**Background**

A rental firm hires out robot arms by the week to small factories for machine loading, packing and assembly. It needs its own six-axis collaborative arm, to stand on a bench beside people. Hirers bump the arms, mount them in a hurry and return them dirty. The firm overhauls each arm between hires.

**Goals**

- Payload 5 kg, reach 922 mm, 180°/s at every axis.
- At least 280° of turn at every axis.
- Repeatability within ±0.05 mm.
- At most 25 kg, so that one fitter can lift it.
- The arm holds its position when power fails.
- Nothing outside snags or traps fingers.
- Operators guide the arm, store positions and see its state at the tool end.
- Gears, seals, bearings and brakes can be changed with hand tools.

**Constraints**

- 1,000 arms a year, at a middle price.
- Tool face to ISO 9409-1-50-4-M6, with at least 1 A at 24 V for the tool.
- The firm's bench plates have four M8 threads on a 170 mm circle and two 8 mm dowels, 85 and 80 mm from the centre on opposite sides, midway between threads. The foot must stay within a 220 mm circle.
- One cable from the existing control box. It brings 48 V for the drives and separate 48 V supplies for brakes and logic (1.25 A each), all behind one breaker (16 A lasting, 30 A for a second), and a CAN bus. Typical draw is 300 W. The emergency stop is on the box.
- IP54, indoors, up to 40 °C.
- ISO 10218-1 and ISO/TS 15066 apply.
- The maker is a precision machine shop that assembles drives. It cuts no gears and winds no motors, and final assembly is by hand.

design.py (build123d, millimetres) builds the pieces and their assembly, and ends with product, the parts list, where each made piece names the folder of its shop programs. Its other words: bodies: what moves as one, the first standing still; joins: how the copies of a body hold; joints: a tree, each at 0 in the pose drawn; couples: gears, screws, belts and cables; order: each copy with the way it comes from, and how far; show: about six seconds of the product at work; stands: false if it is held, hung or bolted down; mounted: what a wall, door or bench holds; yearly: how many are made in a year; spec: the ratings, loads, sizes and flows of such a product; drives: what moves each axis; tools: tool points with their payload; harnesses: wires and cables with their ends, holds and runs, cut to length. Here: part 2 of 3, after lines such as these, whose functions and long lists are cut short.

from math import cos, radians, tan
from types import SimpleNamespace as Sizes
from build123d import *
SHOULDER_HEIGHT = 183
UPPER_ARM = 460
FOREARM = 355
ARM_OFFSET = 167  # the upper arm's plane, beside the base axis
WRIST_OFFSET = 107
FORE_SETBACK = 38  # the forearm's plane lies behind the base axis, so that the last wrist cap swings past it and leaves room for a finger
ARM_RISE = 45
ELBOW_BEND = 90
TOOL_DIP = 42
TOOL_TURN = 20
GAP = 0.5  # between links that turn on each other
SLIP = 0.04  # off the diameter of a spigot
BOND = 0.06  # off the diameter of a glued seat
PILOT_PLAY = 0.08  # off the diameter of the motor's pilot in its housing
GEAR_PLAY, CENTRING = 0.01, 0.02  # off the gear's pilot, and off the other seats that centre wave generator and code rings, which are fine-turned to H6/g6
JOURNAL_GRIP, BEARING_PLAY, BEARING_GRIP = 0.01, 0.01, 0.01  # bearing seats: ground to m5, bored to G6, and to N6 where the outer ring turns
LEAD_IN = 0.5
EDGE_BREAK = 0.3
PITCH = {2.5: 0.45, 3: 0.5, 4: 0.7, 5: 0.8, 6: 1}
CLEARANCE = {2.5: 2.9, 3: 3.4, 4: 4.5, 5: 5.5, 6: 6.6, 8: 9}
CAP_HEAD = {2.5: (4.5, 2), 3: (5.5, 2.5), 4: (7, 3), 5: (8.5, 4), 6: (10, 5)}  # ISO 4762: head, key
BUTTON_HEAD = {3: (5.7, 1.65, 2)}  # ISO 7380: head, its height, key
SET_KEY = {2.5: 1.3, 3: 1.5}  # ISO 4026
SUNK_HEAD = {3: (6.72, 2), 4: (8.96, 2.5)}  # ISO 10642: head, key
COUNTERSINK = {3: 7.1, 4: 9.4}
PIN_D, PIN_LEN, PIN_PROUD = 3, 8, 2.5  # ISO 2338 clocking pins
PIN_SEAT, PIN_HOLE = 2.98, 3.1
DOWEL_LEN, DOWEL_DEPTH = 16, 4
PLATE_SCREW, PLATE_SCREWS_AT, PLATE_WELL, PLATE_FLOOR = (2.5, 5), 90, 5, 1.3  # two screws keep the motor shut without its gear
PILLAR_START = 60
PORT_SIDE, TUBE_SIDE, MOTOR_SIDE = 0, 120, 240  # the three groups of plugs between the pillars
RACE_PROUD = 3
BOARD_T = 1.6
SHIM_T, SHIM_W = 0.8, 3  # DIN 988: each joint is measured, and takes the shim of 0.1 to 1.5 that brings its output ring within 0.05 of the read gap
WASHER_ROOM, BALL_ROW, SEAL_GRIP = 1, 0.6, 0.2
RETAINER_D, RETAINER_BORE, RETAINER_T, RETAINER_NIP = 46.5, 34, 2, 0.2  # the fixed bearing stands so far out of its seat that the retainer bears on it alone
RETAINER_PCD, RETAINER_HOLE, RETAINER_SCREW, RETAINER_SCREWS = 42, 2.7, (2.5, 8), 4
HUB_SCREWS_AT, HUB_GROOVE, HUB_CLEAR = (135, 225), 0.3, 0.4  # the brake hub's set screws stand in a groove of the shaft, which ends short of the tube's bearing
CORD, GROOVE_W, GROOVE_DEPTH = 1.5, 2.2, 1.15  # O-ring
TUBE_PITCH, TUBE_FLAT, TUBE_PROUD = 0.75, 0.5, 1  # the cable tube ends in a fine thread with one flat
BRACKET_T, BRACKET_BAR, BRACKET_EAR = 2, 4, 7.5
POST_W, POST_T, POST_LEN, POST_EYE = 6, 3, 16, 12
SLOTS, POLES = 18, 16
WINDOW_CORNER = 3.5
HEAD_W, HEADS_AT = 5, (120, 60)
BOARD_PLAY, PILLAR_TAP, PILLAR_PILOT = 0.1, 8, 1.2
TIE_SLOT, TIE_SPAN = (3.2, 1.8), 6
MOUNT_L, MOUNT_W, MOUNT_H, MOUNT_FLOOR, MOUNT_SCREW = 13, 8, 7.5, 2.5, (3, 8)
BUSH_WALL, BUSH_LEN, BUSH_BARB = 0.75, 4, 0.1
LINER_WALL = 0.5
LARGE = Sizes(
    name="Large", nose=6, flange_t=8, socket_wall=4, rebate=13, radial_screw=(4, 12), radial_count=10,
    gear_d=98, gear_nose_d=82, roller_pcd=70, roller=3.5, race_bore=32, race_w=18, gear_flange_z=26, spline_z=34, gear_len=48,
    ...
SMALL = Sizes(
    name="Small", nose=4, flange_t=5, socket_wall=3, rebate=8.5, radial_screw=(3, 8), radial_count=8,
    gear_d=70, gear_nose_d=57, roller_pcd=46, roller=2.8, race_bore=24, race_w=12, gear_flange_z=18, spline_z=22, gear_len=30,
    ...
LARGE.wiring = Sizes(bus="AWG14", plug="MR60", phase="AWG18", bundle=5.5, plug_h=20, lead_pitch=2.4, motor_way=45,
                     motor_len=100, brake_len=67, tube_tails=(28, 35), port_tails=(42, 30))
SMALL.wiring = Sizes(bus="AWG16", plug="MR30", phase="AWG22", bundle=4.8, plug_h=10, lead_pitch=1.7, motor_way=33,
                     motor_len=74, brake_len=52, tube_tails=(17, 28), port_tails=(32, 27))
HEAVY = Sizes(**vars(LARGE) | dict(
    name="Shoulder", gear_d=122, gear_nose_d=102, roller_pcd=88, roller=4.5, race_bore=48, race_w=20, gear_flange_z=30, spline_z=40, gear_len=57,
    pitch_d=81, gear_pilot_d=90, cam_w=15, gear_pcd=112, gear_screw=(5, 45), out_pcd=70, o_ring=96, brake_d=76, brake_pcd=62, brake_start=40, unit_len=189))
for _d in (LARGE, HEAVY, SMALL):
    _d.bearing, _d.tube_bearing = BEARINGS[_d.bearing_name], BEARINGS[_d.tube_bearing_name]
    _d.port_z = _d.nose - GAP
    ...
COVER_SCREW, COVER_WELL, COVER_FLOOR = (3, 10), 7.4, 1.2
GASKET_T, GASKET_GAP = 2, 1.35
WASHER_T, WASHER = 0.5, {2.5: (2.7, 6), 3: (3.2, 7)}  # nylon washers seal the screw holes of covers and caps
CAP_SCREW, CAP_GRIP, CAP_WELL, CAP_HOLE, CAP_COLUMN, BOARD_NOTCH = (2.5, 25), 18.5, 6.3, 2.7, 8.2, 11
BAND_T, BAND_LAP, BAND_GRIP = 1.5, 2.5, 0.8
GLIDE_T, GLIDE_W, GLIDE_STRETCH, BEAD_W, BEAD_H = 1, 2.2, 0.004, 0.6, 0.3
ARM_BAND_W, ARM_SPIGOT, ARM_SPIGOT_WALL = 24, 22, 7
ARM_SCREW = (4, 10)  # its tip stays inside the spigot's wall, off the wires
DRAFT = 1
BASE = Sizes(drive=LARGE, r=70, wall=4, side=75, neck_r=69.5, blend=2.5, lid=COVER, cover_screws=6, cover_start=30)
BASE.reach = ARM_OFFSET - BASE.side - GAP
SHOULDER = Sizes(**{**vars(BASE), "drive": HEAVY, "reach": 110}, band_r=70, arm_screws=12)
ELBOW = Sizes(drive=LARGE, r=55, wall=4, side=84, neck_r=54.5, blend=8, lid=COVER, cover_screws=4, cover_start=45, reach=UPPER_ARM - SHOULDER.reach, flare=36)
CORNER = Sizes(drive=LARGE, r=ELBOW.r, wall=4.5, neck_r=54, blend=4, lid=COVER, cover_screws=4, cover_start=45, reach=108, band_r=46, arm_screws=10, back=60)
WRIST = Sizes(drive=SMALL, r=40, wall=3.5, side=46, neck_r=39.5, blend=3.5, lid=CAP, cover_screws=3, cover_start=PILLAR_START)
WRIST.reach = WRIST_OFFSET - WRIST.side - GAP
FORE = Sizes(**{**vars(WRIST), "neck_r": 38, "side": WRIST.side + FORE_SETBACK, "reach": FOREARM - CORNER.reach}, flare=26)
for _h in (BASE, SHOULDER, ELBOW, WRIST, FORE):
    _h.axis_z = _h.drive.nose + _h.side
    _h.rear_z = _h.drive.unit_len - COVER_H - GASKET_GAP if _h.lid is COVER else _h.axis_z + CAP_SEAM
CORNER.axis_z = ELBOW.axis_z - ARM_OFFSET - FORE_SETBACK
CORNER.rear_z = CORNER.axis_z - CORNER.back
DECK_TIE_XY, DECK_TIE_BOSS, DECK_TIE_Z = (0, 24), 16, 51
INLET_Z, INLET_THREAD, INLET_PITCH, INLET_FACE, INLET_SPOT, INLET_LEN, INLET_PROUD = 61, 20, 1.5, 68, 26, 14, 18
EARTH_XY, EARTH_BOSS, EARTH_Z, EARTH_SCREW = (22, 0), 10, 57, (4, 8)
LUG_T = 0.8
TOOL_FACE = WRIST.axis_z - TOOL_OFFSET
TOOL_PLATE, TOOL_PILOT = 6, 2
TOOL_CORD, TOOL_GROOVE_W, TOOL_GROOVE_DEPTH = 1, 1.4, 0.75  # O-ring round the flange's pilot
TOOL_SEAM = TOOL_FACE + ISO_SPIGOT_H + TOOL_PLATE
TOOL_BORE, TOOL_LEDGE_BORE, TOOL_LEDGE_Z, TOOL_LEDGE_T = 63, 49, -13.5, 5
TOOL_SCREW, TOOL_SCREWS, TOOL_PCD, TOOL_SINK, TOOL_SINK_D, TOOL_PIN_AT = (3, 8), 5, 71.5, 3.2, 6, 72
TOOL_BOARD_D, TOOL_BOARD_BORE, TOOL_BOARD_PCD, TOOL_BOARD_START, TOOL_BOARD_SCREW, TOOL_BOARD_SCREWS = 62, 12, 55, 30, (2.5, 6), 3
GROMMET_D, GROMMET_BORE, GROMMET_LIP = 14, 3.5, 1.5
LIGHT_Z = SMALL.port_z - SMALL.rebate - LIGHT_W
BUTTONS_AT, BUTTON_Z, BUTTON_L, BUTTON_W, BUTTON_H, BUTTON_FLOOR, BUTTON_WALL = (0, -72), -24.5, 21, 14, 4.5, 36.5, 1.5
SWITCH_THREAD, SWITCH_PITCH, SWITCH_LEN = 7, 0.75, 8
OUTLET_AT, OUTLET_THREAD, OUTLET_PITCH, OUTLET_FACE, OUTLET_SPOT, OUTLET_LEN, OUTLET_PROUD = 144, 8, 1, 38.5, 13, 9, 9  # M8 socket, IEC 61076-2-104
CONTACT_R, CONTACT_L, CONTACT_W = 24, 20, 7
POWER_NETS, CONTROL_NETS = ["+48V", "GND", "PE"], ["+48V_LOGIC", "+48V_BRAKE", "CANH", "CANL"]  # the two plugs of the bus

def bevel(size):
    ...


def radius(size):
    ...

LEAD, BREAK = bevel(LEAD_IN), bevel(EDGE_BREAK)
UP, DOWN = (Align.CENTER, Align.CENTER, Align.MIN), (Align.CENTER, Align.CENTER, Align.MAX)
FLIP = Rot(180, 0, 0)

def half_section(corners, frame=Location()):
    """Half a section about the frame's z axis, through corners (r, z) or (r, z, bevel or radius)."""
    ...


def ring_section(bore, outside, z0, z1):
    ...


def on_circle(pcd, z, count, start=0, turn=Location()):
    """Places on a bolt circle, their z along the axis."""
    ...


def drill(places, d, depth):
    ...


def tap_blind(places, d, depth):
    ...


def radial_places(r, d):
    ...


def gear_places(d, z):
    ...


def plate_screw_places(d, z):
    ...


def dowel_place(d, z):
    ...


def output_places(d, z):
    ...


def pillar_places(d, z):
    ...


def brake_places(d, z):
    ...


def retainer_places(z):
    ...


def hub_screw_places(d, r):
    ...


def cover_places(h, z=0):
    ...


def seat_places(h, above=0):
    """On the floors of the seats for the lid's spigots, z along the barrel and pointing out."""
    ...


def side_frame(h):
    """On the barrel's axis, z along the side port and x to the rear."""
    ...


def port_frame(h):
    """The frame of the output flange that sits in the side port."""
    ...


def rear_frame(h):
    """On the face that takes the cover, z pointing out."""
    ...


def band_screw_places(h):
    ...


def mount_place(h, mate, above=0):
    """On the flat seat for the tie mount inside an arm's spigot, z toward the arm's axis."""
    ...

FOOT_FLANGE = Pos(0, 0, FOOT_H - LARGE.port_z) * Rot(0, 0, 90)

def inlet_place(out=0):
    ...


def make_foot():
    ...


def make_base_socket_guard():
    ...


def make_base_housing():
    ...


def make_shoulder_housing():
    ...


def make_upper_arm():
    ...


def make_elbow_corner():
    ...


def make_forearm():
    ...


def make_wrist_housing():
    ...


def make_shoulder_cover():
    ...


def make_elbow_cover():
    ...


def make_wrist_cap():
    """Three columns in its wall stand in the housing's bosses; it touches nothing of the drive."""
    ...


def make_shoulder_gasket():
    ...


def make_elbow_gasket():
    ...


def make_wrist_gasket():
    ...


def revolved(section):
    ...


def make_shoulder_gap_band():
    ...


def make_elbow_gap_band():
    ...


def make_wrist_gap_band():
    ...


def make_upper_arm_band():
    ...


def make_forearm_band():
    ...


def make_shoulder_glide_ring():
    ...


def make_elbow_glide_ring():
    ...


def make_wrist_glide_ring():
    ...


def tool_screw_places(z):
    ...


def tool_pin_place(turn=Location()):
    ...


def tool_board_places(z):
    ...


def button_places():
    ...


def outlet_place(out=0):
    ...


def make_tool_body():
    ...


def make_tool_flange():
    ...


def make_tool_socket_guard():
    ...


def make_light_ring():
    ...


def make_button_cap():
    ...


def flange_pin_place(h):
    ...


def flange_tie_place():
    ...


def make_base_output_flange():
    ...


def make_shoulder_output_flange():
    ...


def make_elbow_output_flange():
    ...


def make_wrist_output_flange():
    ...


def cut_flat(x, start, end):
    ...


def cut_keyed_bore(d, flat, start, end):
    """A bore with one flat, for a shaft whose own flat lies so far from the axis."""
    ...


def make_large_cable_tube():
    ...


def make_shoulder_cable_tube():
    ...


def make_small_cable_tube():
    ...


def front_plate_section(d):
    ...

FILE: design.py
def front_plate(d):
    with BuildPart() as plate:
        revolve(front_plate_section(d), Axis.Z)
        revolve(ring_section(d.o_ring + CORD - GROOVE_W, d.o_ring + CORD + GROOVE_W, d.gear_len, d.gear_len + GROOVE_DEPTH), Axis.Z, mode=Mode.SUBTRACT)
        drill(gear_places(d, d.gear_len), CLEARANCE[d.gear_screw[0]], d.plate_t)
        drill(dowel_place(d, d.gear_len), PIN_HOLE, d.plate_t)
        drill(plate_screw_places(d, d.gear_len), PLATE_WELL, d.plate_t - PLATE_FLOOR)
        drill(plate_screw_places(d, d.gear_len), CLEARANCE[PLATE_SCREW[0]], d.plate_t)
    return plate.part


def make_large_front_plate():
    return front_plate(LARGE)


def make_shoulder_front_plate():
    return front_plate(HEAVY)


def make_small_front_plate():
    return front_plate(SMALL)


def carrier_wall_z(d):
    return d.rear_bearing_z + RETAINER_NIP * d.fixed_bearing


def motor_carrier_section(d):
    """The large units' rear bearing is clamped on the floor of its seat; in the small ones the wave washer lies there, with twice the gear's thrust."""
    r, bore, seat, stop = (d.carrier_d - PILOT_PLAY) / 2, d.stator_d / 2, (d.bearing[1] + BEARING_PLAY) / 2, d.stack_z + d.stack
    wall, floor = carrier_wall_z(d), d.hub_z if d.fixed_bearing else d.hub_z + WASHER_ROOM
    return half_section([(bore, d.carrier_z, LEAD), (d.gear_d / 2, d.carrier_z, BREAK), (d.gear_d / 2, d.ledge_z, BREAK), (r, d.ledge_z), (r, d.brake_z, LEAD),
                         (seat - 2, d.brake_z, BREAK), (seat - 2, floor), (seat, floor), (seat, wall, BREAK),
                         (bore - 1, wall, radius(1)), (bore - 1, stop), (bore, stop)])


def motor_carrier(d):
    with BuildPart() as carrier:
        revolve(motor_carrier_section(d), Axis.Z)
        drill(gear_places(d, d.carrier_z), CLEARANCE[d.gear_screw[0]], d.carrier_flange_t)
        drill(dowel_place(d, d.carrier_z), PIN_HOLE, d.carrier_flange_t)
        drill(plate_screw_places(d, d.carrier_z), PLATE_SCREW[0], d.carrier_flange_t)
        drill(brake_places(d, d.brake_z), d.brake_screw[0], d.rear_wall_t)
        tap_blind(pillar_places(d, d.brake_z), d.pillar_thread, d.pillar_stud + 0.8)
        drill(pillar_places(d, d.brake_z), d.pillar_hole, PILLAR_PILOT + EDGE_BREAK)
        if d.fixed_bearing:
            drill(retainer_places(carrier_wall_z(d)), RETAINER_SCREW[0], d.rear_wall_t)
        with BuildSketch(Plane.XY.offset(d.brake_z)):  # window for the motor's leads
            with PolarLocations(d.brake_flat + d.lead_slot, 1, MOTOR_SIDE):
                RectangleRounded(2 * d.lead_slot, d.lead_slot, WINDOW_CORNER)
        extrude(amount=-(d.rear_wall_t + 1), mode=Mode.SUBTRACT)
    return carrier.part


def make_large_motor_carrier():
    return motor_carrier(LARGE)


def make_shoulder_motor_carrier():
    return motor_carrier(HEAVY)


def make_small_motor_carrier():
    return motor_carrier(SMALL)


def retainer_section():
    return ring_section(RETAINER_BORE, RETAINER_D, 0, RETAINER_T)


def make_bearing_retainer():
    """It passes the stator's bore, so that the bearing can be changed."""
    with BuildPart() as retainer:
        revolve(retainer_section(), Axis.Z)
        drill(retainer_places(0), RETAINER_HOLE, RETAINER_T)
    return retainer.part


def shaft_flats(d):
    """From where to where the flats for the wave generator and the brake hub run."""
    return (d.cam_thread_z, d.gear_len), (d.hub_z - EDGE_BREAK, d.tube_bearing_z - HUB_CLEAR)


def hub_groove_r(d):
    return d.shaft_end_d / 2 - HUB_GROOVE


def rotor_shaft_section(d, stock=0):
    """A nut clamps the wave generator on its shoulder. The nose runs on through the gear's cup into the inner seal, so that no grease reaches the bore."""
    (cam, cam_end), (hub_start, rear) = shaft_flats(d)
    bore, seat, stop, front = d.shaft_bore / 2, (d.rotor_bore - BOND) / 2, d.stack_z + d.stack, d.cup_z - GAP
    nose, run_out = d.nose_seal[0] / 2 + stock / 4, d.cam_thread_end
    end, journal = (size / 2 + stock for size in (d.shaft_end_d - CENTRING, d.bearing[0] + JOURNAL_GRIP))
    return half_section([(bore, front, BREAK), (nose, front, LEAD), (nose, cam), (end - stock, cam, bevel(0.2)), (end - stock, run_out), (end, run_out + GAP),
                         (end, cam_end), (journal, cam_end, bevel(0.2)), (journal, d.stack_z - 1),
                         (seat, d.stack_z - 1, BREAK), (seat, stop), (d.collar_d / 2, stop), (d.collar_d / 2, stop + 2), (seat, stop + 2), (seat, d.rear_bearing_z),
                         (journal, d.rear_bearing_z), (journal, hub_start, BREAK), (end, hub_start), (end, rear, BREAK), (bore, rear, BREAK)])


def rotor_shaft(d):
    with BuildPart() as shaft:
        revolve(rotor_shaft_section(d), Axis.Z)
        for start, end in shaft_flats(d):
            cut_flat(d.flat, start, end)
        half = d.hub_screw[0] / 2
        revolve(ring_section(2 * hub_groove_r(d), d.collar_d, d.hub_screw_z - half, d.hub_screw_z + half), Axis.Z, mode=Mode.SUBTRACT)
    return shaft.part


def make_large_rotor_shaft():
    return rotor_shaft(LARGE)


def make_shoulder_rotor_shaft():
    return rotor_shaft(HEAVY)


def make_small_rotor_shaft():
    return rotor_shaft(SMALL)


def brake_hub_section(d):
    """As turned, before its keyed bore is broached. Its nose backs the rear bearing's inner ring; the cable tube's bearing sits in its other end."""
    bore, sleeve, collar_z, end = d.flat - GAP / 2, d.sleeve_d / 2, d.motor_ring_z - d.hub_t, d.motor_ring_z + d.ring_t
    pilot, seat, nose = (d.ring_bore - BOND) / 2, (d.tube_bearing[1] - BEARING_GRIP) / 2, d.sleeve_af / 2 - 0.1
    return half_section([(bore, d.hub_z), (nose, d.hub_z), (sleeve, d.brake_z), (sleeve, collar_z), (d.ring_d / 2, collar_z, BREAK), (d.ring_d / 2, d.motor_ring_z, BREAK),
                         (pilot, d.motor_ring_z), (pilot, end, BREAK), (seat, end, BREAK), (seat, d.tube_bearing_z), (bore, d.tube_bearing_z)])


def brake_hub(d):
    with BuildPart() as hub:
        revolve(brake_hub_section(d), Axis.Z)
        with Locations(*on_circle(d.sleeve_af, d.motor_ring_z - d.hub_t - 1, 2, 90)):  # flats that drive the brake disc
            Box(3, d.sleeve_d, d.pillar_len, align=(Align.MIN, Align.CENTER, Align.MAX), mode=Mode.SUBTRACT)
        cut_keyed_bore(d.shaft_end_d, d.flat, d.hub_z, d.tube_bearing_z)
        drill(hub_screw_places(d, d.ring_d / 2), d.hub_screw[0], d.ring_d / 2 - d.flat)
    return hub.part


def make_large_brake_hub():
    return brake_hub(LARGE)


def make_small_brake_hub():
    return brake_hub(SMALL)


def encoder_hub_section(d):
    """As turned, before its keyed bore is broached."""
    bore, pilot, face = d.hub_flat - GAP / 2, (d.ring_bore - CENTRING) / 2, d.output_ring_z + d.ring_t
    return half_section([(bore, d.output_ring_z), (pilot, d.output_ring_z, BREAK), (pilot, face), (d.ring_d / 2, face, BREAK), (d.ring_d / 2, d.nut_z, BREAK), (bore, d.nut_z)])


def encoder_hub(d):
    """The tube's flat clocks it, and a nut clamps it on the shim that sets the read gap."""
    with BuildPart() as hub:
        revolve(encoder_hub_section(d), Axis.Z)
        cut_keyed_bore(d.hub_bore, d.hub_flat, d.output_ring_z, d.nut_z)
    return hub.part


def make_large_encoder_hub():
    return encoder_hub(LARGE)


def make_small_encoder_hub():
    return encoder_hub(SMALL)


def pillar_section(d):
    """Both ends are alike: a stud, and a pilot that locates the pillar in the carrier and the board on the pillar."""
    stud, pilot = d.pillar_thread / 2, (d.pillar_hole - SLIP) / 2
    end = [(0, -d.pillar_stud), (stud, -d.pillar_stud, BREAK), (stud, -PILLAR_PILOT - EDGE_BREAK), (pilot, -PILLAR_PILOT), (pilot, 0), (0.6 * d.pillar_af, 0)]
    return half_section([*end, *[(r, d.pillar_len - z, *edge) for r, z, *edge in reversed(end)]])


def pillar(d):
    with BuildPart() as spacer:
        with BuildSketch(Plane.XY.offset(-d.pillar_stud)):
            RegularPolygon(d.pillar_af / 2, 6, major_radius=False)
        extrude(amount=d.pillar_len + 2 * d.pillar_stud)
        revolve(pillar_section(d), Axis.Z, mode=Mode.INTERSECT)
    return spacer.part


def make_large_pillar():
    return pillar(LARGE)


def make_small_pillar():
    return pillar(SMALL)


def cable_bracket(d):
    """A frame on the upper pillars. The bus from the cable tube is tied through the slots of its bar, and that from the side port through the eye of its post."""
    corner = d.pillar_pcd / 2
    with BuildPart() as bracket:
        with BuildSketch():
            RegularPolygon(corner + BRACKET_BAR - 1, 3, rotation=PILLAR_START)
            RegularPolygon(corner - BRACKET_BAR + 1, 3, rotation=PILLAR_START, mode=Mode.SUBTRACT)
            with Locations((corner / 2, 0)):
                Rectangle(d.port_flat - corner / 2, BRACKET_BAR, align=(Align.MIN, Align.CENTER))
            with PolarLocations(corner / 2, 1, TUBE_SIDE):
                RectangleRounded(TIE_SLOT[0] + BRACKET_BAR, 2 * TIE_SPAN + 1, 1.5)
                with GridLocations(0, TIE_SPAN, 1, 2):
                    Rectangle(*TIE_SLOT, mode=Mode.SUBTRACT)
            with PolarLocations(corner, 3, PILLAR_START):
                Circle(BRACKET_EAR / 2)
                Circle(CLEARANCE[d.pillar_thread] / 2, mode=Mode.SUBTRACT)
        extrude(amount=BRACKET_T)
        with BuildSketch(Plane(Pos(d.post_r, 0, 0) * FLIP)):
            RectangleRounded(POST_W, POST_T, 0.8)
        extrude(amount=POST_LEN, taper=DRAFT)
        with Locations((d.post_r, 0, -POST_EYE)):
            Box(TIE_SLOT[1], POST_T, TIE_SLOT[0], mode=Mode.SUBTRACT)
    return bracket.part


def make_large_cable_bracket():
    return cable_bracket(LARGE)


def make_small_cable_bracket():
    return cable_bracket(SMALL)


def board_flats(d):
    """They let the plugs of the bus and the motor's leads pass."""
    return (PORT_SIDE, d.port_flat), (MOTOR_SIDE, d.motor_flat)


def drive_board(d):
    with BuildPart() as board:
        with BuildSketch():
            Circle(d.board_d / 2)
            Circle(d.board_bore / 2, mode=Mode.SUBTRACT)
            for side, flat in board_flats(d):
                with PolarLocations(flat, 1, side):
                    Rectangle(10, d.board_d, align=(Align.MIN, Align.CENTER), mode=Mode.SUBTRACT)
            if d is SMALL:
                with Locations(*cover_places(WRIST)):
                    Circle(BOARD_NOTCH / 2, mode=Mode.SUBTRACT)
            with PolarLocations(d.pillar_pcd / 2, 3, PILLAR_START):
                Circle(d.pillar_hole / 2, mode=Mode.SUBTRACT)
        extrude(amount=BOARD_T)
    return board.part


def make_large_drive_board():
    return drive_board(LARGE)


def make_small_drive_board():
    return drive_board(SMALL)


def make_tool_board():
    with BuildPart() as board:
        with BuildSketch():
            Circle(TOOL_BOARD_D / 2)
            Circle(TOOL_BOARD_BORE / 2, mode=Mode.SUBTRACT)
            with PolarLocations(TOOL_BOARD_PCD / 2, 3, TOOL_BOARD_START):
                Circle(TOOL_BOARD_SCREW[0] / 2 + BOARD_PLAY, mode=Mode.SUBTRACT)
        extrude(amount=BOARD_T)
    return board.part


# ---- Bought units: screws, bearings and seals have standard sizes; reducers, motors, brakes and encoders are built to order
def inner_race(d):
    r, mid, roller = d.race_d / 2, (d.race_w + RACE_PROUD) / 2, d.roller - SLIP
    with BuildPart() as race:
        revolve(half_section([(d.race_bore / 2, 0), (r, 0, LEAD), (r, mid - roller + 1), (r + 1, mid - roller), (r + 1 + roller, mid), (r + 1, mid + roller),
                              (r, mid + roller - 1), (r, d.race_w), (d.race_bore / 2, d.race_w)]), Axis.Z)
        drill(output_places(d, 0), d.out_screw[0], d.race_w - 4)
    return race.part


def outer_race(d):
    row, mid = d.roller_pcd / 2, (d.race_w + RACE_PROUD) / 2
    with BuildPart() as race:
        revolve(half_section([(row + GAP, RACE_PROUD), (d.gear_nose_d / 2, RACE_PROUD, LEAD), (d.gear_nose_d / 2, d.gear_flange_z), (d.gear_d / 2, d.gear_flange_z),
                              (d.gear_d / 2, d.spline_z), (row + GAP, d.spline_z), (row + GAP, mid + d.roller - GAP), (row + d.roller, mid), (row + GAP, mid - d.roller + GAP)]), Axis.Z)
        drill(gear_places(d, d.gear_flange_z), CLEARANCE[d.gear_screw[0]], d.spline_z - d.gear_flange_z)
    return race.part


def circular_spline(d):
    teeth, pilot = d.pitch_d / 2 + 0.1, (d.gear_pilot_d - GEAR_PLAY) / 2
    with BuildPart() as spline:
        revolve(half_section([(teeth, d.spline_z), (d.gear_d / 2, d.spline_z), (d.gear_d / 2, d.gear_len), (pilot, d.gear_len), (pilot, d.seal_z - GAP), (teeth, d.seal_z - GAP)]), Axis.Z)
        drill(gear_places(d, d.spline_z), CLEARANCE[d.gear_screw[0]], d.gear_len - d.spline_z)
        drill(dowel_place(d, d.spline_z), PIN_HOLE, d.gear_len - d.spline_z)
    return spline.part


def flexspline(d):
    """The boss of its cup is bored for the inner seal."""
    r, boss, seat, floor, wall = d.pitch_d / 2, d.race_bore / 2 + 4, d.nose_seal[1] / 2, d.cup_z + d.nose_seal[2], 0.6
    return revolved(half_section([(seat, d.cup_z, BREAK), (d.race_bore / 2, d.cup_z), (d.race_bore / 2, d.race_w), (boss, d.race_w), (boss, d.race_w + 1), (r, d.race_w + 1),
                                  (r, d.gear_len), (r - wall, d.gear_len), (r - wall, d.race_w + 1 + wall), (boss, d.race_w + 1 + wall), (boss, d.race_w + 4),
                                  (seat - 1, d.race_w + 4), (seat - 1, floor), (seat, floor)]))


def wave_generator(d):
    r, start = d.pitch_d / 2 - 0.7, d.cam_z
    with BuildPart() as cam:
        revolve(half_section([(0, start), (r - 5, start), (r - 5, start + 1), (r - 1.5, start + 1), (r - 1.5, start), (r, start), (r, d.gear_len), (0, d.gear_len)]), Axis.Z)
        cut_keyed_bore(d.shaft_end_d, d.flat, start, d.gear_len)
    return cam.part


def stator(d):
    bore, r = d.stator_bore / 2, (d.stator_d - BOND) / 2
    with BuildPart() as wound:
        revolve(ring_section(2 * bore, 2 * r, d.stack_z, d.stack_z + d.stack), Axis.Z)
        with BuildSketch(Plane.XY.offset(d.stack_z - d.end_turn)):
            with PolarLocations((bore + r) / 2, SLOTS):
                Rectangle(r - bore - 3, 0.3 * bore)
        extrude(amount=d.stack + 2 * d.end_turn)
    return wound.part


def magnet_rotor(d):
    with BuildPart() as rotor:
        with BuildSketch(Plane.XY.offset(d.stack_z)):
            Circle(d.rotor_d / 2)
            Circle(d.rotor_bore / 2, mode=Mode.SUBTRACT)
            with PolarLocations(d.rotor_d / 2, POLES):
                Rectangle(3, 1, mode=Mode.SUBTRACT)
        extrude(amount=d.stack)
        chamfer(rotor.edges().filter_by(GeomType.CIRCLE).group_by(SortBy.RADIUS)[0], LEAD_IN)
    return rotor.part


def brake_disc_size(d):
    return d.brake_pcd - 8, d.brake_z + d.brake_len - 4.5, 2.4


def brake(d):
    """Magnet body with coil and springs, pressure plate and end plate."""
    disc_d, disc_z, disc_t = brake_disc_size(d)
    end = d.brake_z + d.brake_len
    with BuildPart() as body:
        revolve(ring_section(d.sleeve_d + 1.5, d.brake_d, d.brake_z, end), Axis.Z)
        revolve(ring_section(d.sleeve_d, disc_d + 1, disc_z - 0.1, disc_z + disc_t + 0.1), Axis.Z, mode=Mode.SUBTRACT)
        revolve(ring_section(d.brake_d - 1.5, d.brake_d + 1, disc_z - 2.5, disc_z - 2), Axis.Z, mode=Mode.SUBTRACT)
        with Locations(*on_circle(2 * d.brake_flat, d.brake_z, 1, MOTOR_SIDE)):
            Box(10, d.brake_d, d.brake_len, align=(Align.MIN, Align.CENTER, Align.MIN), mode=Mode.SUBTRACT)
        drill(brake_places(d, end), CAP_HEAD[d.brake_screw[0]][0] + 0.4, d.brake_sink)
        drill(brake_places(d, end), CLEARANCE[d.brake_screw[0]], d.brake_len)
        if d is HEAVY:  # notches for the pillars
            drill(pillar_places(d, end), d.pillar_af + 3.5, d.brake_len)
    return body.part


def brake_disc(d):
    disc_d, disc_z, disc_t = brake_disc_size(d)
    with BuildSketch() as bore:
        Circle(d.sleeve_d / 2 + 0.1)
        Rectangle(disc_d, d.sleeve_af + 0.1, mode=Mode.INTERSECT)
    with BuildPart() as disc:
        with BuildSketch(Plane.XY.offset(disc_z)):
            Circle(disc_d / 2)
            add(bore.sketch, mode=Mode.SUBTRACT)
        extrude(amount=disc_t)
    return disc.part


def ball_row(r, width):
    return [(r, 0), (r, width / 2 - BALL_ROW), (r + BALL_ROW, width / 2), (r, width / 2 + BALL_ROW), (r, width)]


def bearing_inner(size):
    bore, _, width, split_d = size
    return revolved(half_section([(bore / 2, 0, BREAK), *ball_row(split_d / 2, width), (bore / 2, width, BREAK)]))


def bearing_outer(size):
    _, outside, width, split_d = size
    return revolved(half_section([(outside / 2, 0, BREAK), *ball_row(split_d / 2 + 0.05, width), (outside / 2, width, BREAK)]))


def wave_washer(d):
    return revolved(ring_section(d.bearing[1] - 5, d.bearing[1] - 0.8, 0, WASHER_ROOM))


def lip_seal(size):
    """Its open side, on z = 0, faces the grease."""
    shaft, r, width = size[0] / 2, (size[1] + SEAL_GRIP) / 2, size[2]
    return revolved(half_section([(shaft, 0.5), (shaft + 1, 0.5), (shaft + 1.5, width - 1), (r - 1, width - 1), (r - 1, 0), (r, 0), (r, width, BREAK), (shaft + 0.8, width), (shaft, 1.2)]))


def o_ring(bore, cord):
    with BuildPart() as ring:
        Torus((bore + cord) / 2, cord / 2)
    return ring.part


def encoder_ring(d):
    return revolved(half_section([(d.ring_bore / 2, 0, BREAK), (d.ring_d / 2, 0), (d.ring_d / 2, d.ring_t), (d.ring_bore / 2, d.ring_t, BREAK)]))


def read_head(d):
    with BuildPart() as head:
        Box(HEAD_W, HEAD_W, d.head_t, align=UP)
    return head.part


def thin_nut(thread, across_flats, height):
    with BuildPart() as nut:
        with BuildSketch():
            RegularPolygon(across_flats / 2, 6, major_radius=False)
            Circle(thread / 2, mode=Mode.SUBTRACT)
        extrude(amount=height)
    return nut.part


def tube_nut(d):
    return thin_nut(d.hub_bore, d.nut_af, d.nut_t)


def cam_nut(d):
    return thin_nut(d.shaft_end_d, d.cam_nut_af, d.cam_nut_t)


def shim(d):
    return revolved(ring_section(d.hub_bore, d.hub_bore + 2 * SHIM_W, 0, SHIM_T))


def upper_pillar(d):
    with BuildPart() as spacer:
        with BuildSketch():
            RegularPolygon(d.pillar_af / 2, 6, major_radius=False)
        extrude(amount=d.upper_len)
        drill([Pos(0, 0, d.upper_len), FLIP], d.pillar_thread, PILLAR_TAP)
    return spacer.part


def key_socket(top, key, depth):
    with BuildSketch() as socket:
        RegularPolygon(key / 2, 6, major_radius=False)
    extrude(Pos(0, 0, top) * socket.sketch, amount=-depth, mode=Mode.SUBTRACT)


def cap_screw(d, length):
    head, key = CAP_HEAD[d]
    with BuildPart() as screw:
        revolve(half_section([(0, -length), (d / 2, -length, bevel(0.12 * d)), (d / 2, 0), (head / 2, 0), (head / 2, d, bevel(0.1 * d)), (0, d)]), Axis.Z)
        key_socket(d, key, 0.55 * d)
    return screw.part


def sunk_screw(d, length):
    head, key = SUNK_HEAD[d]
    with BuildPart() as screw:
        revolve(half_section([(0, -length), (d / 2, -length, bevel(0.1 * d)), (d / 2, (d - head) / 2), (head / 2, 0), (0, 0)]), Axis.Z)
        key_socket(0, key, 0.44 * d)
    return screw.part


def button_screw(d, length):
    head, height, key = BUTTON_HEAD[d]
    with BuildPart() as screw:
        revolve(half_section([(0, -length), (d / 2, -length, bevel(0.12 * d)), (d / 2, 0), (head / 2, 0), (head / 2, height, radius(0.85 * height)), (0, height)]), Axis.Z)
        key_socket(height, key, 0.35 * d)
    return screw.part


def set_screw(d, length):
    with BuildPart() as screw:
        revolve(half_section([(0, -length), (d / 2, -length, bevel(0.12 * d)), (d / 2, 0), (0, 0)]), Axis.Z)
        key_socket(0, SET_KEY[d], 0.7 * d)
    return screw.part


def washer(d):
    return revolved(ring_section(*WASHER[d], 0, WASHER_T))


def dowel(length):
    return revolved(half_section([(0, 0), (PIN_D / 2, 0, BREAK), (PIN_D / 2, length, BREAK), (0, length)]))


def panel_socket(thread, length, collar_d, proud, poles):
    """A round socket, its sealing collar on z = 0 and its thread below."""
    with BuildPart() as socket:
        revolve(half_section([(0, -length), (thread / 2, -length), (thread / 2, 0), (collar_d / 2, 0), (collar_d / 2, 3, LEAD), (thread / 2, 3), (thread / 2, proud, BREAK),
                              (thread / 2 - 1, proud), (thread / 2 - 1, 3), (0, 3)]), Axis.Z)
        with Locations(*on_circle(collar_d - 2, 0, 2)):
            Box(2, collar_d, 3, align=(Align.MIN, Align.CENTER, Align.MIN), mode=Mode.SUBTRACT)
        with Locations(*on_circle(thread / 2, 3, poles)):
            Cylinder(thread / 20, proud - 4, align=UP)
    return socket.part


def push_switch():
    r = SWITCH_THREAD / 2
    return revolved(half_section([(0, -SWITCH_LEN), (r, -SWITCH_LEN), (r, 0), (r + 1.3, 0), (r + 1.3, 1.5), (2, 1.5), (2, BUTTON_H - BUTTON_WALL), (0, BUTTON_H - BUTTON_WALL)]))


def contact_block():
    with BuildPart() as block:
        with BuildSketch():
            SlotOverall(CONTACT_L - 0.2, CONTACT_W - 0.2, rotation=90)
        extrude(amount=TOOL_SEAM - TOOL_FACE)
        drill([Pos(0, y, 0) * FLIP for y in (-6, -2, 2, 6)], 2, 0.4)
    return block.part


def tube_bush(d):
    seat, barb, bore, rim = d.tube_bore / 2, (d.tube_bore + BUSH_BARB) / 2, d.tube_bore / 2 - BUSH_WALL, d.hub_flat
    return revolved(half_section([(bore, -BUSH_LEN), (seat - EDGE_BREAK, -BUSH_LEN), (barb, 1 - BUSH_LEN), (barb, -BUSH_LEN / 2), (seat, -BUSH_LEN / 2), (seat, 0),
                                  (rim, 0), (rim, BUSH_WALL), (bore, BUSH_WALL, radius(1))]))


def tube_liner(d):
    """The wires twist in it; the two bushes keep it in the cable tube."""
    return revolved(ring_section(d.tube_bore - 2 * LINER_WALL, d.tube_bore - SLIP, BUSH_LEN - d.flange_t, d.tube_end - BUSH_LEN))


def bush_places(d):
    return Pos(0, 0, -d.flange_t) * FLIP, Pos(0, 0, d.tube_end)


def tie_mount():
    """A saddle, its screw sunk under the slot for the tie; the wires lie along x."""
    with BuildPart() as mount:
        Box(MOUNT_W, MOUNT_L, MOUNT_H, align=UP)
        chamfer(mount.edges().filter_by(Axis.X).group_by(Axis.Z)[-1], 1)
        drill([Pos(0, 0, MOUNT_H)], BUTTON_HEAD[MOUNT_SCREW[0]][0] + EDGE_BREAK, MOUNT_H - MOUNT_FLOOR)
        drill([Pos(0, 0, MOUNT_H)], CLEARANCE[MOUNT_SCREW[0]], MOUNT_H)
        with Locations((0, 0, MOUNT_H - 1.5)):
            Box(TIE_SLOT[0], MOUNT_L, TIE_SLOT[1], align=DOWN, mode=Mode.SUBTRACT)
    return mount.part


def grommet():
    bore, neck, r, top = GROMMET_BORE / 2, TOOL_BOARD_BORE / 2, GROMMET_D / 2, BOARD_T + GROMMET_LIP
    return revolved(half_section([(bore, -GROMMET_LIP, LEAD), (r, -GROMMET_LIP, LEAD), (r, 0), (neck, 0), (neck, BOARD_T), (r, BOARD_T), (r, top, LEAD), (bore, top, LEAD)]))


def frame(origin, x, z):
    return Plane(origin, x_dir=x, z_dir=z).location


def seat_at(h, centre, port, rear):
    """A drive's frame, from where its housing's two axes cross."""
    return frame(centre, port, rear) * Pos(0, 0, -h.axis_z)


# ---- The pose
X, Y, Z = Vector(1, 0, 0), Vector(0, 1, 0), Vector(0, 0, 1)
UPPER_WAY = X.rotate(Axis.Y, -ARM_RISE)
FORE_WAY = UPPER_WAY.rotate(Axis.Y, -ELBOW_BEND)
TOOL_WAY = (-Y).rotate(Axis.X, TOOL_DIP)
SHOULDER_AT = Z * SHOULDER_HEIGHT - Y * ARM_OFFSET
ELBOW_AT = SHOULDER_AT + UPPER_WAY * UPPER_ARM
WRIST_1_AT = ELBOW_AT + Y * (ARM_OFFSET + FORE_SETBACK) + FORE_WAY * FOREARM
WRIST_2_AT = WRIST_1_AT - Y * (WRIST_OFFSET + FORE_SETBACK)
WRIST_3_AT = WRIST_2_AT - X * WRIST_OFFSET

# seat: the drive in its housing; home: the link that carries the housing; mate: the link on the output flange
J1 = Sizes(name="base", h=BASE, home="shoulder link", mate="foot", seat=seat_at(BASE, Z * SHOULDER_HEIGHT, -Y, Z))
J2 = Sizes(name="shoulder", h=SHOULDER, home="upper arm", mate="shoulder link", seat=seat_at(SHOULDER, SHOULDER_AT, UPPER_WAY, -Y))
J3 = Sizes(name="elbow", h=ELBOW, home="upper arm", mate="forearm", seat=seat_at(ELBOW, ELBOW_AT, -UPPER_WAY, -Y))
J4 = Sizes(name="wrist 1", h=FORE, home="forearm", mate="wrist link 1", seat=seat_at(FORE, WRIST_1_AT, -FORE_WAY, Y))
J5 = Sizes(name="wrist 2", h=WRIST, home="wrist link 1", mate="wrist link 2", seat=seat_at(WRIST, WRIST_2_AT, Y, X))
J6 = Sizes(name="wrist 3", h=WRIST, home="wrist link 2", mate="tool end", seat=seat_at(WRIST, WRIST_3_AT, X, -TOOL_WAY))
J1.out = FOOT_FLANGE
J2.out = J1.seat * port_frame(BASE)
J3.out = seat_at(ELBOW, ELBOW_AT, FORE_WAY, -Y)
J4.out = J5.seat * port_frame(WRIST)
J5.out = J6.seat * port_frame(WRIST)
J6.out = J6.seat * Rot(0, 0, TOOL_TURN - 90)
ARM_JOINTS, WRIST_JOINTS = (J1, J2, J3), (J4, J5, J6)
JOINTS = ARM_JOINTS + WRIST_JOINTS
TOOL = J6.out
SHOULDER_LIDS = [J1.seat * rear_frame(BASE), J2.seat * rear_frame(SHOULDER)]
ELBOW_LIDS = [J3.seat * rear_frame(ELBOW), J3.out * rear_frame(CORNER)]
CAPS = [j.seat * Pos(0, 0, j.h.axis_z - WRIST.axis_z) for j in WRIST_JOINTS]
SHOULDER_BAND = J2.seat * side_frame(SHOULDER) * Pos(0, 0, SHOULDER.reach - ARM_BAND_W)
CORNER_BAND = J3.out * side_frame(CORNER) * Pos(0, 0, CORNER.reach - ARM_BAND_W)
MOUNTS = {"Foot-1": Pos(*DECK_TIE_XY, DECK_TIE_Z) * Rot(0, 0, 90), "Base output flange-1": J1.out * flange_tie_place(),
          "Upper arm-1": J3.seat * mount_place(ELBOW, SHOULDER), "Forearm-1": J4.seat * mount_place(FORE, CORNER)}
# what the three large units share lies further back in the shoulder, behind its longer gear
MOTORS = [Sizes(seat=j.seat * back, out=j.out * back) for j in ARM_JOINTS for back in [Pos(0, 0, j.h.drive.gear_len - LARGE.gear_len)]]


def copies(piece, places):
    return [place * piece for place in places]


def housed(piece, joints, *places):
    """Copies in each joint's housing frame."""
    return copies(piece, [j.seat * place for j in joints for place in places or [Location()]])


def driven(piece, joints, *places):
    """Copies in each joint's output frame."""
    return copies(piece, [j.out * place for j in joints for place in places or [Location()]])


def by_gear(piece, side, places):
    """Copies in the three large units, at the places that each one's gear gives; side is "seat" or "out"."""
    return copies(piece, [getattr(j, side) * place for j in ARM_JOINTS for place in places(j.h.drive)])


def up(z):
    return Pos(0, 0, z)


def well_floors(h, lids, above=0):
    return [lid * place for lid in lids for place in cover_places(h, GASKET_GAP + COVER_FLOOR + above)]


def cap_floors(above=0):
    return [cap * place for cap in CAPS for place in seat_places(WRIST, CAP_GRIP + above)]


def sunk(places, d):
    return [place * up((SUNK_HEAD[d][0] - COUNTERSINK[d]) / 2) for place in places]


def radial_screws(joints):
    d = joints[0].h.drive
    return copies(sunk_screw(*d.radial_screw), [j.out * place for j in joints for place in sunk(radial_places(j.h.r - BAND_T, d), d.radial_screw[0])])


def bearing_places(d):
    return up(d.front_bearing_z), up(d.rear_bearing_z)


def hub_screw_tops(d):
    return hub_screw_places(d, hub_groove_r(d) + d.hub_screw[1])


def head_places(d):
    return [on_circle(2 * d.track_r, z, 1, at)[0] for z, at in zip((d.board_z - d.head_t, d.board_top), HEADS_AT)]


if __name__ == "__main__":
    L, H, S, ARM, PAIR, HAND = LARGE, HEAVY, SMALL, ARM_JOINTS, (J1, J3), WRIST_JOINTS
    assembly = Compound(children=[
        Location() * make_foot(),  # Foot-1
        J1.seat * make_base_housing(),  # Base housing-1
        J2.seat * make_shoulder_housing(),  # Shoulder housing-1
        J3.seat * make_upper_arm(),  # Upper arm-1
        J3.out * make_elbow_corner(),  # Elbow corner-1
        J4.seat * make_forearm(),  # Forearm-1

        *housed(make_wrist_housing(), (J5, J6)),  # Wrist housing
        *copies(make_shoulder_cover(), [lid * up(GASKET_GAP) for lid in SHOULDER_LIDS]),  # Shoulder cover
        *copies(make_elbow_cover(), [lid * up(GASKET_GAP) for lid in ELBOW_LIDS]),  # Elbow cover
        *copies(make_wrist_cap(), CAPS),  # Wrist cap
        *copies(make_shoulder_gasket(), SHOULDER_LIDS),  # Shoulder gasket
        *copies(make_elbow_gasket(), ELBOW_LIDS),  # Elbow gasket
        *copies(make_wrist_gasket(), [cap * rear_frame(WRIST) for cap in CAPS]),  # Wrist gasket
        *copies(washer(COVER_SCREW[0]), well_floors(SHOULDER, SHOULDER_LIDS)),  # Shoulder cover washer
        *copies(washer(COVER_SCREW[0]), well_floors(ELBOW, ELBOW_LIDS)),  # Elbow cover washer
        *copies(washer(CAP_SCREW[0]), cap_floors()),  # Wrist cap washer
        *copies(cap_screw(*COVER_SCREW), well_floors(SHOULDER, SHOULDER_LIDS, WASHER_T)),  # Shoulder cover screw
        *copies(cap_screw(*COVER_SCREW), well_floors(ELBOW, ELBOW_LIDS, WASHER_T)),  # Elbow cover screw
        *copies(cap_screw(*CAP_SCREW), cap_floors(WASHER_T)),  # Wrist cap screw
        *driven(make_shoulder_gap_band(), (J1, J2), up(L.port_z - L.rebate)),  # Shoulder gap band
        *driven(make_elbow_gap_band(), (J3,), up(L.port_z - L.rebate)),  # Elbow gap band
        *driven(make_wrist_gap_band(), HAND, up(S.port_z - S.rebate)),  # Wrist gap band
        *housed(make_shoulder_glide_ring(), (J1, J2), up(L.nose + BEAD_W)),  # Shoulder glide ring
        *housed(make_elbow_glide_ring(), (J3,), up(L.nose + BEAD_W)),  # Elbow glide ring
        *housed(make_wrist_glide_ring(), HAND, up(S.nose + BEAD_W)),  # Wrist glide ring
        SHOULDER_BAND * make_upper_arm_band(),  # Upper arm band-1
        CORNER_BAND * make_forearm_band(),  # Forearm band-1
        *housed(sunk_screw(*ARM_SCREW), (J2,), *sunk(band_screw_places(SHOULDER), ARM_SCREW[0])),  # Upper arm screw
        *driven(sunk_screw(*ARM_SCREW), (J3,), *sunk(band_screw_places(CORNER), ARM_SCREW[0])),  # Forearm screw
        J1.out * make_base_output_flange(),  # Base output flange-1
        J2.out * make_shoulder_output_flange(),  # Shoulder output flange-1
        *driven(make_elbow_output_flange(), (J3,)),  # Elbow output flange
        *driven(make_wrist_output_flange(), HAND),  # Wrist output flange
        *copies(dowel(PIN_LEN), [j.out * flange_pin_place(j.h) * up(PIN_PROUD - PIN_LEN) for j in JOINTS]),  # Clocking pin
        *copies(dowel(DOWEL_LEN), [j.seat * dowel_place(j.h.drive, j.h.drive.ledge_z + DOWEL_DEPTH)[0] for j in JOINTS]),  # Gear dowel
        *driven(inner_race(L), PAIR),  # Large inner race
        *housed(outer_race(L), PAIR),  # Large outer race
        *housed(circular_spline(L), PAIR),  # Large circular spline
        *driven(flexspline(L), PAIR),  # Large flexspline
        *housed(wave_generator(L), PAIR),  # Large wave generator
        *housed(cap_screw(*L.gear_screw), PAIR, *gear_places(L, L.gear_flange_z)),  # Large gear screw
        *driven(make_large_cable_tube(), PAIR),  # Large cable tube
        *driven(tube_liner(L), PAIR),  # Large tube liner
        *housed(make_large_front_plate(), PAIR),  # Large front plate
        *housed(o_ring(L.o_ring, CORD), PAIR, up(L.gear_len + GROOVE_DEPTH / 2)),  # Large O-ring
        *housed(make_large_motor_carrier(), PAIR),  # Large motor carrier
        *housed(make_large_rotor_shaft(), PAIR),  # Large rotor shaft
        *housed(brake(L), PAIR),  # Large brake
        *housed(brake_disc(L), PAIR),  # Large brake disc
        J2.out * inner_race(H),  # Shoulder inner race-1
        J2.seat * outer_race(H),  # Shoulder outer race-1
        J2.seat * circular_spline(H),  # Shoulder circular spline-1
        J2.out * flexspline(H),  # Shoulder flexspline-1
        J2.seat * wave_generator(H),  # Shoulder wave generator-1
        *housed(cap_screw(*H.gear_screw), (J2,), *gear_places(H, H.gear_flange_z)),  # Shoulder gear screw
        J2.out * make_shoulder_cable_tube(),  # Shoulder cable tube-1
        J2.out * tube_liner(H),  # Shoulder tube liner-1
        J2.seat * make_shoulder_front_plate(),  # Shoulder front plate-1
        J2.seat * up(H.gear_len + GROOVE_DEPTH / 2) * o_ring(H.o_ring, CORD),  # Shoulder O-ring-1
        J2.seat * make_shoulder_motor_carrier(),  # Shoulder motor carrier-1
        J2.seat * make_shoulder_rotor_shaft(),  # Shoulder rotor shaft-1
        J2.seat * brake(H),  # Shoulder brake-1
        J2.seat * brake_disc(H),  # Shoulder brake disc-1
        *by_gear(cap_screw(*L.out_screw), "out", lambda d: output_places(d, -d.flange_t)),  # Large output screw
        *by_gear(lip_seal(L.nose_seal), "out", lambda d: [up(d.cup_z + d.nose_seal[2]) * FLIP]),  # Large inner seal
        *by_gear(tube_bush(L), "out", bush_places),  # Large tube bush
        *by_gear(cam_nut(L), "seat", lambda d: [up(d.cam_z - d.cam_nut_t)]),  # Large cam nut
        *by_gear(cap_screw(*PLATE_SCREW), "seat", lambda d: plate_screw_places(d, d.carrier_z - PLATE_FLOOR)),  # Large plate screw
        *by_gear(cap_screw(*L.brake_screw), "seat", lambda d: brake_places(d, d.brake_z + d.brake_len - d.brake_sink)),  # Large brake screw
        *radial_screws(ARM),  # Large radial screw
        *housed(lip_seal(L.seal), MOTORS, up(L.seal_z)),  # Large lip seal
        *housed(stator(L), MOTORS),  # Large stator
        *housed(magnet_rotor(L), MOTORS),  # Large rotor
        *housed(bearing_inner(L.bearing), MOTORS, *bearing_places(L)),  # Large bearing inner ring
        *housed(bearing_outer(L.bearing), MOTORS, *bearing_places(L)),  # Large bearing outer ring
        *housed(wave_washer(L), MOTORS, up(L.washer_z)),  # Large wave washer
        *housed(make_bearing_retainer(), MOTORS, up(L.rear_bearing_z - RETAINER_T)),  # Bearing retainer
        *housed(cap_screw(*RETAINER_SCREW), MOTORS, *retainer_places(L.rear_bearing_z - RETAINER_T)),  # Retainer screw
        *housed(make_large_brake_hub(), MOTORS),  # Large brake hub
        *housed(set_screw(*L.hub_screw), MOTORS, *hub_screw_tops(L)),  # Large hub screw
        *driven(bearing_inner(L.tube_bearing), MOTORS, up(L.tube_bearing_z)),  # Large tube bearing inner ring
        *housed(bearing_outer(L.tube_bearing), MOTORS, up(L.tube_bearing_z)),  # Large tube bearing outer ring
        *housed(encoder_ring(L), MOTORS, up(L.motor_ring_z)),  # Large motor encoder ring
        *housed(make_large_pillar(), MOTORS, *pillar_places(L, L.brake_z)),  # Large pillar
        *housed(make_large_drive_board(), MOTORS, up(L.board_z)),  # Large drive board
        *housed(read_head(L), MOTORS, *head_places(L)),  # Large read head
        *driven(shim(L), MOTORS, up(L.shim_z)),  # Large encoder shim
        *driven(encoder_ring(L), MOTORS, up(L.output_ring_z)),  # Large output encoder ring
        *driven(make_large_encoder_hub(), MOTORS),  # Large encoder hub
        *driven(tube_nut(L), MOTORS, up(L.nut_z)),  # Large hub nut
        *housed(upper_pillar(L), MOTORS, *pillar_places(L, L.board_top)),  # Large upper pillar
        *housed(make_large_cable_bracket(), MOTORS, up(L.bracket_z)),  # Large cable bracket
        *housed(cap_screw(*L.bracket_screw), MOTORS, *pillar_places(L, L.bracket_z + BRACKET_T)),  # Large bracket screw
        *driven(inner_race(S), HAND),  # Small inner race
        *housed(outer_race(S), HAND),  # Small outer race
        *housed(circular_spline(S), HAND),  # Small circular spline
        *driven(flexspline(S), HAND),  # Small flexspline
        *housed(wave_generator(S), HAND),  # Small wave generator
        *housed(cam_nut(S), HAND, up(S.cam_z - S.cam_nut_t)),  # Small cam nut
        *housed(cap_screw(*S.gear_screw), HAND, *gear_places(S, S.gear_flange_z)),  # Small gear screw
        *driven(cap_screw(*S.out_screw), HAND, *output_places(S, -S.flange_t)),  # Small output screw
        *radial_screws(HAND),  # Small radial screw
        *driven(make_small_cable_tube(), HAND),  # Small cable tube
        *housed(make_small_front_plate(), HAND),  # Small front plate
        *housed(o_ring(S.o_ring, CORD), HAND, up(S.gear_len + GROOVE_DEPTH / 2)),  # Small O-ring
        *housed(lip_seal(S.seal), HAND, up(S.seal_z)),  # Small lip seal
        *driven(lip_seal(S.nose_seal), HAND, up(S.cup_z + S.nose_seal[2]) * FLIP),  # Small inner seal
        *housed(cap_screw(*PLATE_SCREW), HAND, *plate_screw_places(S, S.carrier_z - PLATE_FLOOR)),  # Small plate screw
        *housed(make_small_motor_carrier(), HAND),  # Small motor carrier
        *housed(stator(S), HAND),  # Small stator
        *housed(magnet_rotor(S), HAND),  # Small rotor
        *housed(make_small_rotor_shaft(), HAND),  # Small rotor shaft
        *housed(bearing_inner(S.bearing), HAND, *bearing_places(S)),  # Small bearing inner ring
        *housed(bearing_outer(S.bearing), HAND, *bearing_places(S)),  # Small bearing outer ring
        *housed(wave_washer(S), HAND, up(S.washer_z)),  # Small wave washer
        *housed(brake(S), HAND),  # Small brake
        *housed(brake_disc(S), HAND),  # Small brake disc
        *housed(cap_screw(*S.brake_screw), HAND, *brake_places(S, S.brake_z + S.brake_len - S.brake_sink)),  # Small brake screw
        *housed(make_small_brake_hub(), HAND),  # Small brake hub
        *housed(set_screw(*S.hub_screw), HAND, *hub_screw_tops(S)),  # Small hub screw
        *driven(bearing_inner(S.tube_bearing), HAND, up(S.tube_bearing_z)),  # Small tube bearing inner ring
        *housed(bearing_outer(S.tube_bearing), HAND, up(S.tube_bearing_z)),  # Small tube bearing outer ring
        *housed(encoder_ring(S), HAND, up(S.motor_ring_z)),  # Small motor encoder ring
        *housed(make_small_pillar(), HAND, *pillar_places(S, S.brake_z)),  # Small pillar
        *housed(make_small_drive_board(), HAND, up(S.board_z)),  # Small drive board
        *housed(read_head(S), HAND, *head_places(S)),  # Small read head
        *driven(shim(S), HAND, up(S.shim_z)),  # Small encoder shim
        *driven(encoder_ring(S), HAND, up(S.output_ring_z)),  # Small output encoder ring
        *driven(make_small_encoder_hub(), HAND),  # Small encoder hub
        *driven(tube_nut(S), HAND, up(S.nut_z)),  # Small hub nut
        *housed(upper_pillar(S), HAND, *pillar_places(S, S.board_top)),  # Small upper pillar
        *housed(make_small_cable_bracket(), HAND, up(S.bracket_z)),  # Small cable bracket
        *housed(cap_screw(*S.bracket_screw), HAND, *pillar_places(S, S.bracket_z + BRACKET_T)),  # Small bracket screw
        inlet_place() * panel_socket(INLET_THREAD, INLET_LEN, INLET_SPOT - 1, INLET_PROUD, len(POWER_NETS + CONTROL_NETS)),  # Base socket-1
        Location() * make_base_socket_guard(),  # Base socket guard-1
        *driven(tube_bush(S), HAND, *bush_places(S)),  # Small tube bush
        *driven(tube_liner(S), HAND),  # Small tube liner
        *copies(tie_mount(), MOUNTS.values()),  # Tie mount
        *copies(button_screw(*MOUNT_SCREW), [place * up(MOUNT_FLOOR) for place in MOUNTS.values()]),  # Tie mount screw
        Pos(*EARTH_XY, EARTH_Z + LUG_T) * cap_screw(*EARTH_SCREW),  # Earth screw-1
        TOOL * make_tool_body(),  # Tool body-1
        TOOL * make_tool_flange(),  # Tool flange-1
        TOOL * up(LIGHT_Z) * make_light_ring(),  # Light ring-1
        TOOL * up(TOOL_LEDGE_Z) * make_tool_board(),  # Tool board-1
        TOOL * up(TOOL_LEDGE_Z) * grommet(),  # Grommet-1
        *driven(cap_screw(*TOOL_BOARD_SCREW), (J6,), *tool_board_places(TOOL_LEDGE_Z + BOARD_T)),  # Tool board screw
        *driven(cap_screw(*TOOL_SCREW), (J6,), *tool_screw_places(TOOL_SEAM - TOOL_PLATE + TOOL_SINK)),  # Tool flange screw
        TOOL * tool_pin_place()[0] * up(-PIN_PROUD) * dowel(PIN_LEN),  # Tool dowel-1
        *driven(make_button_cap(), (J6,), *button_places()),  # Button cap
        *driven(push_switch(), (J6,), *button_places()),  # Button switch
        TOOL * outlet_place() * panel_socket(OUTLET_THREAD, OUTLET_LEN, OUTLET_SPOT - 1, OUTLET_PROUD, 8),  # Tool socket-1
        TOOL * make_tool_socket_guard(),  # Tool socket guard-1
        TOOL * Pos(CONTACT_R, 0, TOOL_FACE) * contact_block(),  # Contact block-1
        TOOL * up(TOOL_SEAM + TOOL_GROOVE_DEPTH / 2) * o_ring(TOOL_BORE, TOOL_CORD),  # Tool O-ring-1
    ])


# ---- Pieces
WHITE, SHELL, GREY, PALE, BRIGHT = "#e6e6e6 paint", "#e6e6e6 plastic", "#8c8c8c rubber", "#b4b4b4 rubber", "aluminium"
STAINLESS, SATIN = "stainless steel", "#d6d9d6 aluminium"
CASTING, BAR, STRONG = "aluminium A356", "aluminium 6061-T6", "aluminium 7075-T6"  # the castings are heat treated to T6 before they are cut
pieces = {}


def made(names, material, finish, **words):
    for name in names:
        pieces[name] = {"folder": name.lower().replace(" ", "_"), "material": material, "finish": finish, **words}


def bought(name, what, material=None, finish=None, grams=None, threads=None):
    pieces[name] = {key: value for key, value in dict(bought=what, material=material, finish=finish, grams=grams, threads=threads).items() if value}


def thread(male, d, place, start, end, pitch=None):
    return {"male": male, "d": d, "pitch": pitch or PITCH[d], "from": (place * up(start)).position, "to": (place * up(end)).position}


def iso(number, size):
    return "ISO{} M{}x{}".format(number, *size)


made(["Foot"], CASTING, "#6e6e70 steel")
made(["Base housing", "Shoulder housing", "Upper arm", "Elbow corner", "Forearm", "Wrist housing"], CASTING, WHITE)
made(["Shoulder cover", "Elbow cover", "Wrist cap"], "PC-ABS", SHELL)
made(["Shoulder gasket", "Elbow gasket", "Wrist gasket"], "foam", PALE)  # closed-cell EPDM sponge, self-adhesive
made(["Shoulder gap band", "Upper arm band", "Forearm band"], "rubber EPDM", GREY)
made(["Elbow gap band", "Wrist gap band"], "rubber EPDM", PALE)
made(["Shoulder glide ring", "Elbow glide ring", "Wrist glide ring"], "PTFE", "white plastic", flexible=True)
made(["Bearing retainer"], "free-cutting steel 11SMnPb30", "blackened steel")
made(["Base output flange", "Shoulder output flange", "Elbow output flange", "Wrist output flange"], STRONG, BRIGHT)
made(["Tool body", "Tool flange", "Base socket guard", "Tool socket guard"], BAR, SATIN)
made(["Light ring"], "PC", "#58b878 plastic")
made(["Button cap"], "silicone", "black rubber")
made(["Large drive board", "Small drive board", "Tool board"], "FR4", "green plastic")
for _name in ("Shoulder cover screw", "Elbow cover screw"):
    bought(_name, iso(4762, COVER_SCREW), finish=STAINLESS)
for _name, _screw in (("Wrist cap screw", CAP_SCREW), ("Tool board screw", TOOL_BOARD_SCREW)):
    bought(_name, iso(4762, _screw), finish=STAINLESS)
for _name, _screw in (("Shoulder cover", COVER_SCREW), ("Elbow cover", COVER_SCREW), ("Wrist cap", CAP_SCREW)):
    bought(f"{_name} washer", f"NYLON M{_screw[0]}")
for _name in ("Upper arm screw", "Forearm screw"):
    bought(_name, iso(10642, ARM_SCREW))
for _name, _length in (("Clocking pin", PIN_LEN), ("Tool dowel", PIN_LEN), ("Gear dowel", DOWEL_LEN)):
    bought(_name, f"ISO2338 {PIN_D}x{_length}")
bought("Earth screw", iso(4762, EARTH_SCREW))
bought("Tool flange screw", iso(4762, TOOL_SCREW), finish=STAINLESS)
bought("Base socket", "round panel socket M20, 2 power + earth + 4 control, 60 V 25 A, sealed, with leads: two on earth, a twisted pair on CAN", "brass", "nickel", 45, [thread(True, INLET_THREAD, Location(), 0, -INLET_LEN, INLET_PITCH)])
bought("Tool socket", "M8 panel socket, 8 pins, 30 V 1.5 A, sealed, with leads", "brass", "nickel", 6, [thread(True, OUTLET_THREAD, Location(), 0, -OUTLET_LEN, OUTLET_PITCH)])
bought("Button switch", "miniature push switch M7, 24 V 0.1 A, with leads", "brass", "black plastic", 2, [thread(True, SWITCH_THREAD, Location(), 0, -SWITCH_LEN, SWITCH_PITCH)])
bought("Contact block", "flush contact block, 4 pads, 30 V 2 A, with leads", "PBT-GF30", "black plastic", 3)
bought("Tie mount", f"screw-on cable tie saddle {MOUNT_L} x {MOUNT_W}, for M{MOUNT_SCREW[0]}", "PA6", "white plastic", 0.5)
bought("Tie mount screw", iso(7380, MOUNT_SCREW))
bought("Retainer screw", iso(4762, RETAINER_SCREW))
bought("Grommet", f"slit cable grommet for a {TOOL_BOARD_BORE} mm hole, {GROMMET_BORE} mm bore", "rubber EPDM", "black rubber", 0.3)
bought("Tool O-ring", f"ORING {TOOL_BORE}x{TOOL_CORD}")

LARGE.gear = "strain wave reducer size 25, high-torque series, 100:1, hollow cup type with sealed crossed roller bearing; 87 N m rated, 140 average, 204 start and stop"
HEAVY.gear = "strain wave reducer size 32, high-torque series, 100:1, hollow cup type with sealed crossed roller bearing; 178 N m rated, 281 average, 433 start and stop"
SMALL.gear = "strain wave reducer size 17, 100:1, hollow cup type with sealed crossed roller bearing; 24 N m rated, 39 average, 54 start and stop"
LARGE.motor = "frameless servo motor 76 x 25, 48 V, 1.75 N m at 12 A, peak 5 N m, 3000 rpm, with thermistor"
SMALL.motor = "frameless servo motor 50 x 13, 48 V, 0.35 N m at 2.3 A, peak 1 N m, 3000 rpm, with thermistor"
LARGE.brake, HEAVY.brake, SMALL.brake = (f"spring-applied disc brake {torque} N m, 48 V {watts} W" for torque, watts in ((1.6, 8), (3, 10), (0.32, 5)))
LARGE.washer, SMALL.washer = "3 high when free, 47 N fitted", "1.7 high when free, 64 N fitted"
LARGE.grams = Sizes(inner=270, outer=340, spline=270, flex=70, cam=170, brake=330, disc=15, liner=7, stator=510, rotor=185, ring=8, seal=3, nut=3, cam_nut=10, shim=1, pillar=4.6)
HEAVY.grams = Sizes(inner=440, outer=610, spline=500, flex=160, cam=370, brake=430, disc=22, liner=7)
SMALL.grams = Sizes(inner=100, outer=160, spline=120, flex=25, cam=55, brake=95, disc=5, liner=3, stator=120, rotor=40, ring=3, seal=1, nut=1.5, cam_nut=2.6, shim=0.8, pillar=2.3)
# at the joint: lasting, the lesser of the gear's rating and 75% of the motor's through the gear; and the peak to which the drives limit their current
LARGE.torque, HEAVY.torque, SMALL.torque = (87, 180), (130, 180), (24, 28)
# from the 48 V rails at lasting torque and full speed, and in a phase
LARGE.amps, HEAVY.amps, SMALL.amps = Sizes(drive=8.5, brake=0.17, phase=8), Sizes(drive=12.7, brake=0.21, phase=12), Sizes(drive=2.6, brake=0.1, phase=2.3)
GEAR_PARTS = ("inner race", "outer race", "circular spline", "flexspline", "wave generator", "gear screw", "cable tube", "tube liner", "front plate", "O-ring",
              "motor carrier", "rotor shaft", "brake", "brake disc")  # the shoulder has these of its own, and shares the rest with base and elbow

for _d in (LARGE, HEAVY, SMALL):
    _n, _g = _d.name, _d.grams
    made([f"{_n} front plate", f"{_n} motor carrier"], BAR, BRIGHT)
    made([f"{_n} rotor shaft"], "alloy steel 42CrMo4", "steel")
    made([f"{_n} cable tube"], STRONG, BRIGHT)
    pieces[f"{_n} rotor shaft"]["threads"] = [thread(True, _d.shaft_end_d, Location(), _d.cam_thread_z, _d.cam_thread_end, _d.cam_pitch)]
    pieces[f"{_n} cable tube"]["threads"] = [thread(True, _d.hub_bore, Location(), _d.tube_end, _d.nut_z - 2 * TUBE_PITCH, TUBE_PITCH)]
    pieces[f"{_n} motor carrier"]["threads"] = [thread(False, _d.pillar_thread, p, -PILLAR_PILOT - EDGE_BREAK, -_d.pillar_stud - 0.8) for p in pillar_places(_d, _d.brake_z)]
    bought(f"{_n} inner race", _d.gear, "steel", "steel", _g.inner, [thread(False, _d.out_screw[0], p, 0, 4 - _d.race_w) for p in output_places(_d, 0)])
    for _part, _grams in (("outer race", _g.outer), ("circular spline", _g.spline), ("flexspline", _g.flex), ("wave generator", _g.cam)):
        bought(f"{_n} {_part}", _d.gear, "steel", "steel", _grams)
    bought(f"{_n} gear screw", iso(4762, _d.gear_screw))
    bought(f"{_n} brake", _d.brake, "steel", "zinc steel", _g.brake)
    bought(f"{_n} brake disc", _d.brake, "steel", "blackened steel", _g.disc)
    bought(f"{_n} O-ring", f"ORING {_d.o_ring}x{CORD}")
    bought(f"{_n} tube liner", f"PTFE sleeving {_d.tube_bore} x {LINER_WALL}, cut to {_d.tube_end + _d.flange_t - 2 * BUSH_LEN:g}", "PTFE", "white plastic", _g.liner)
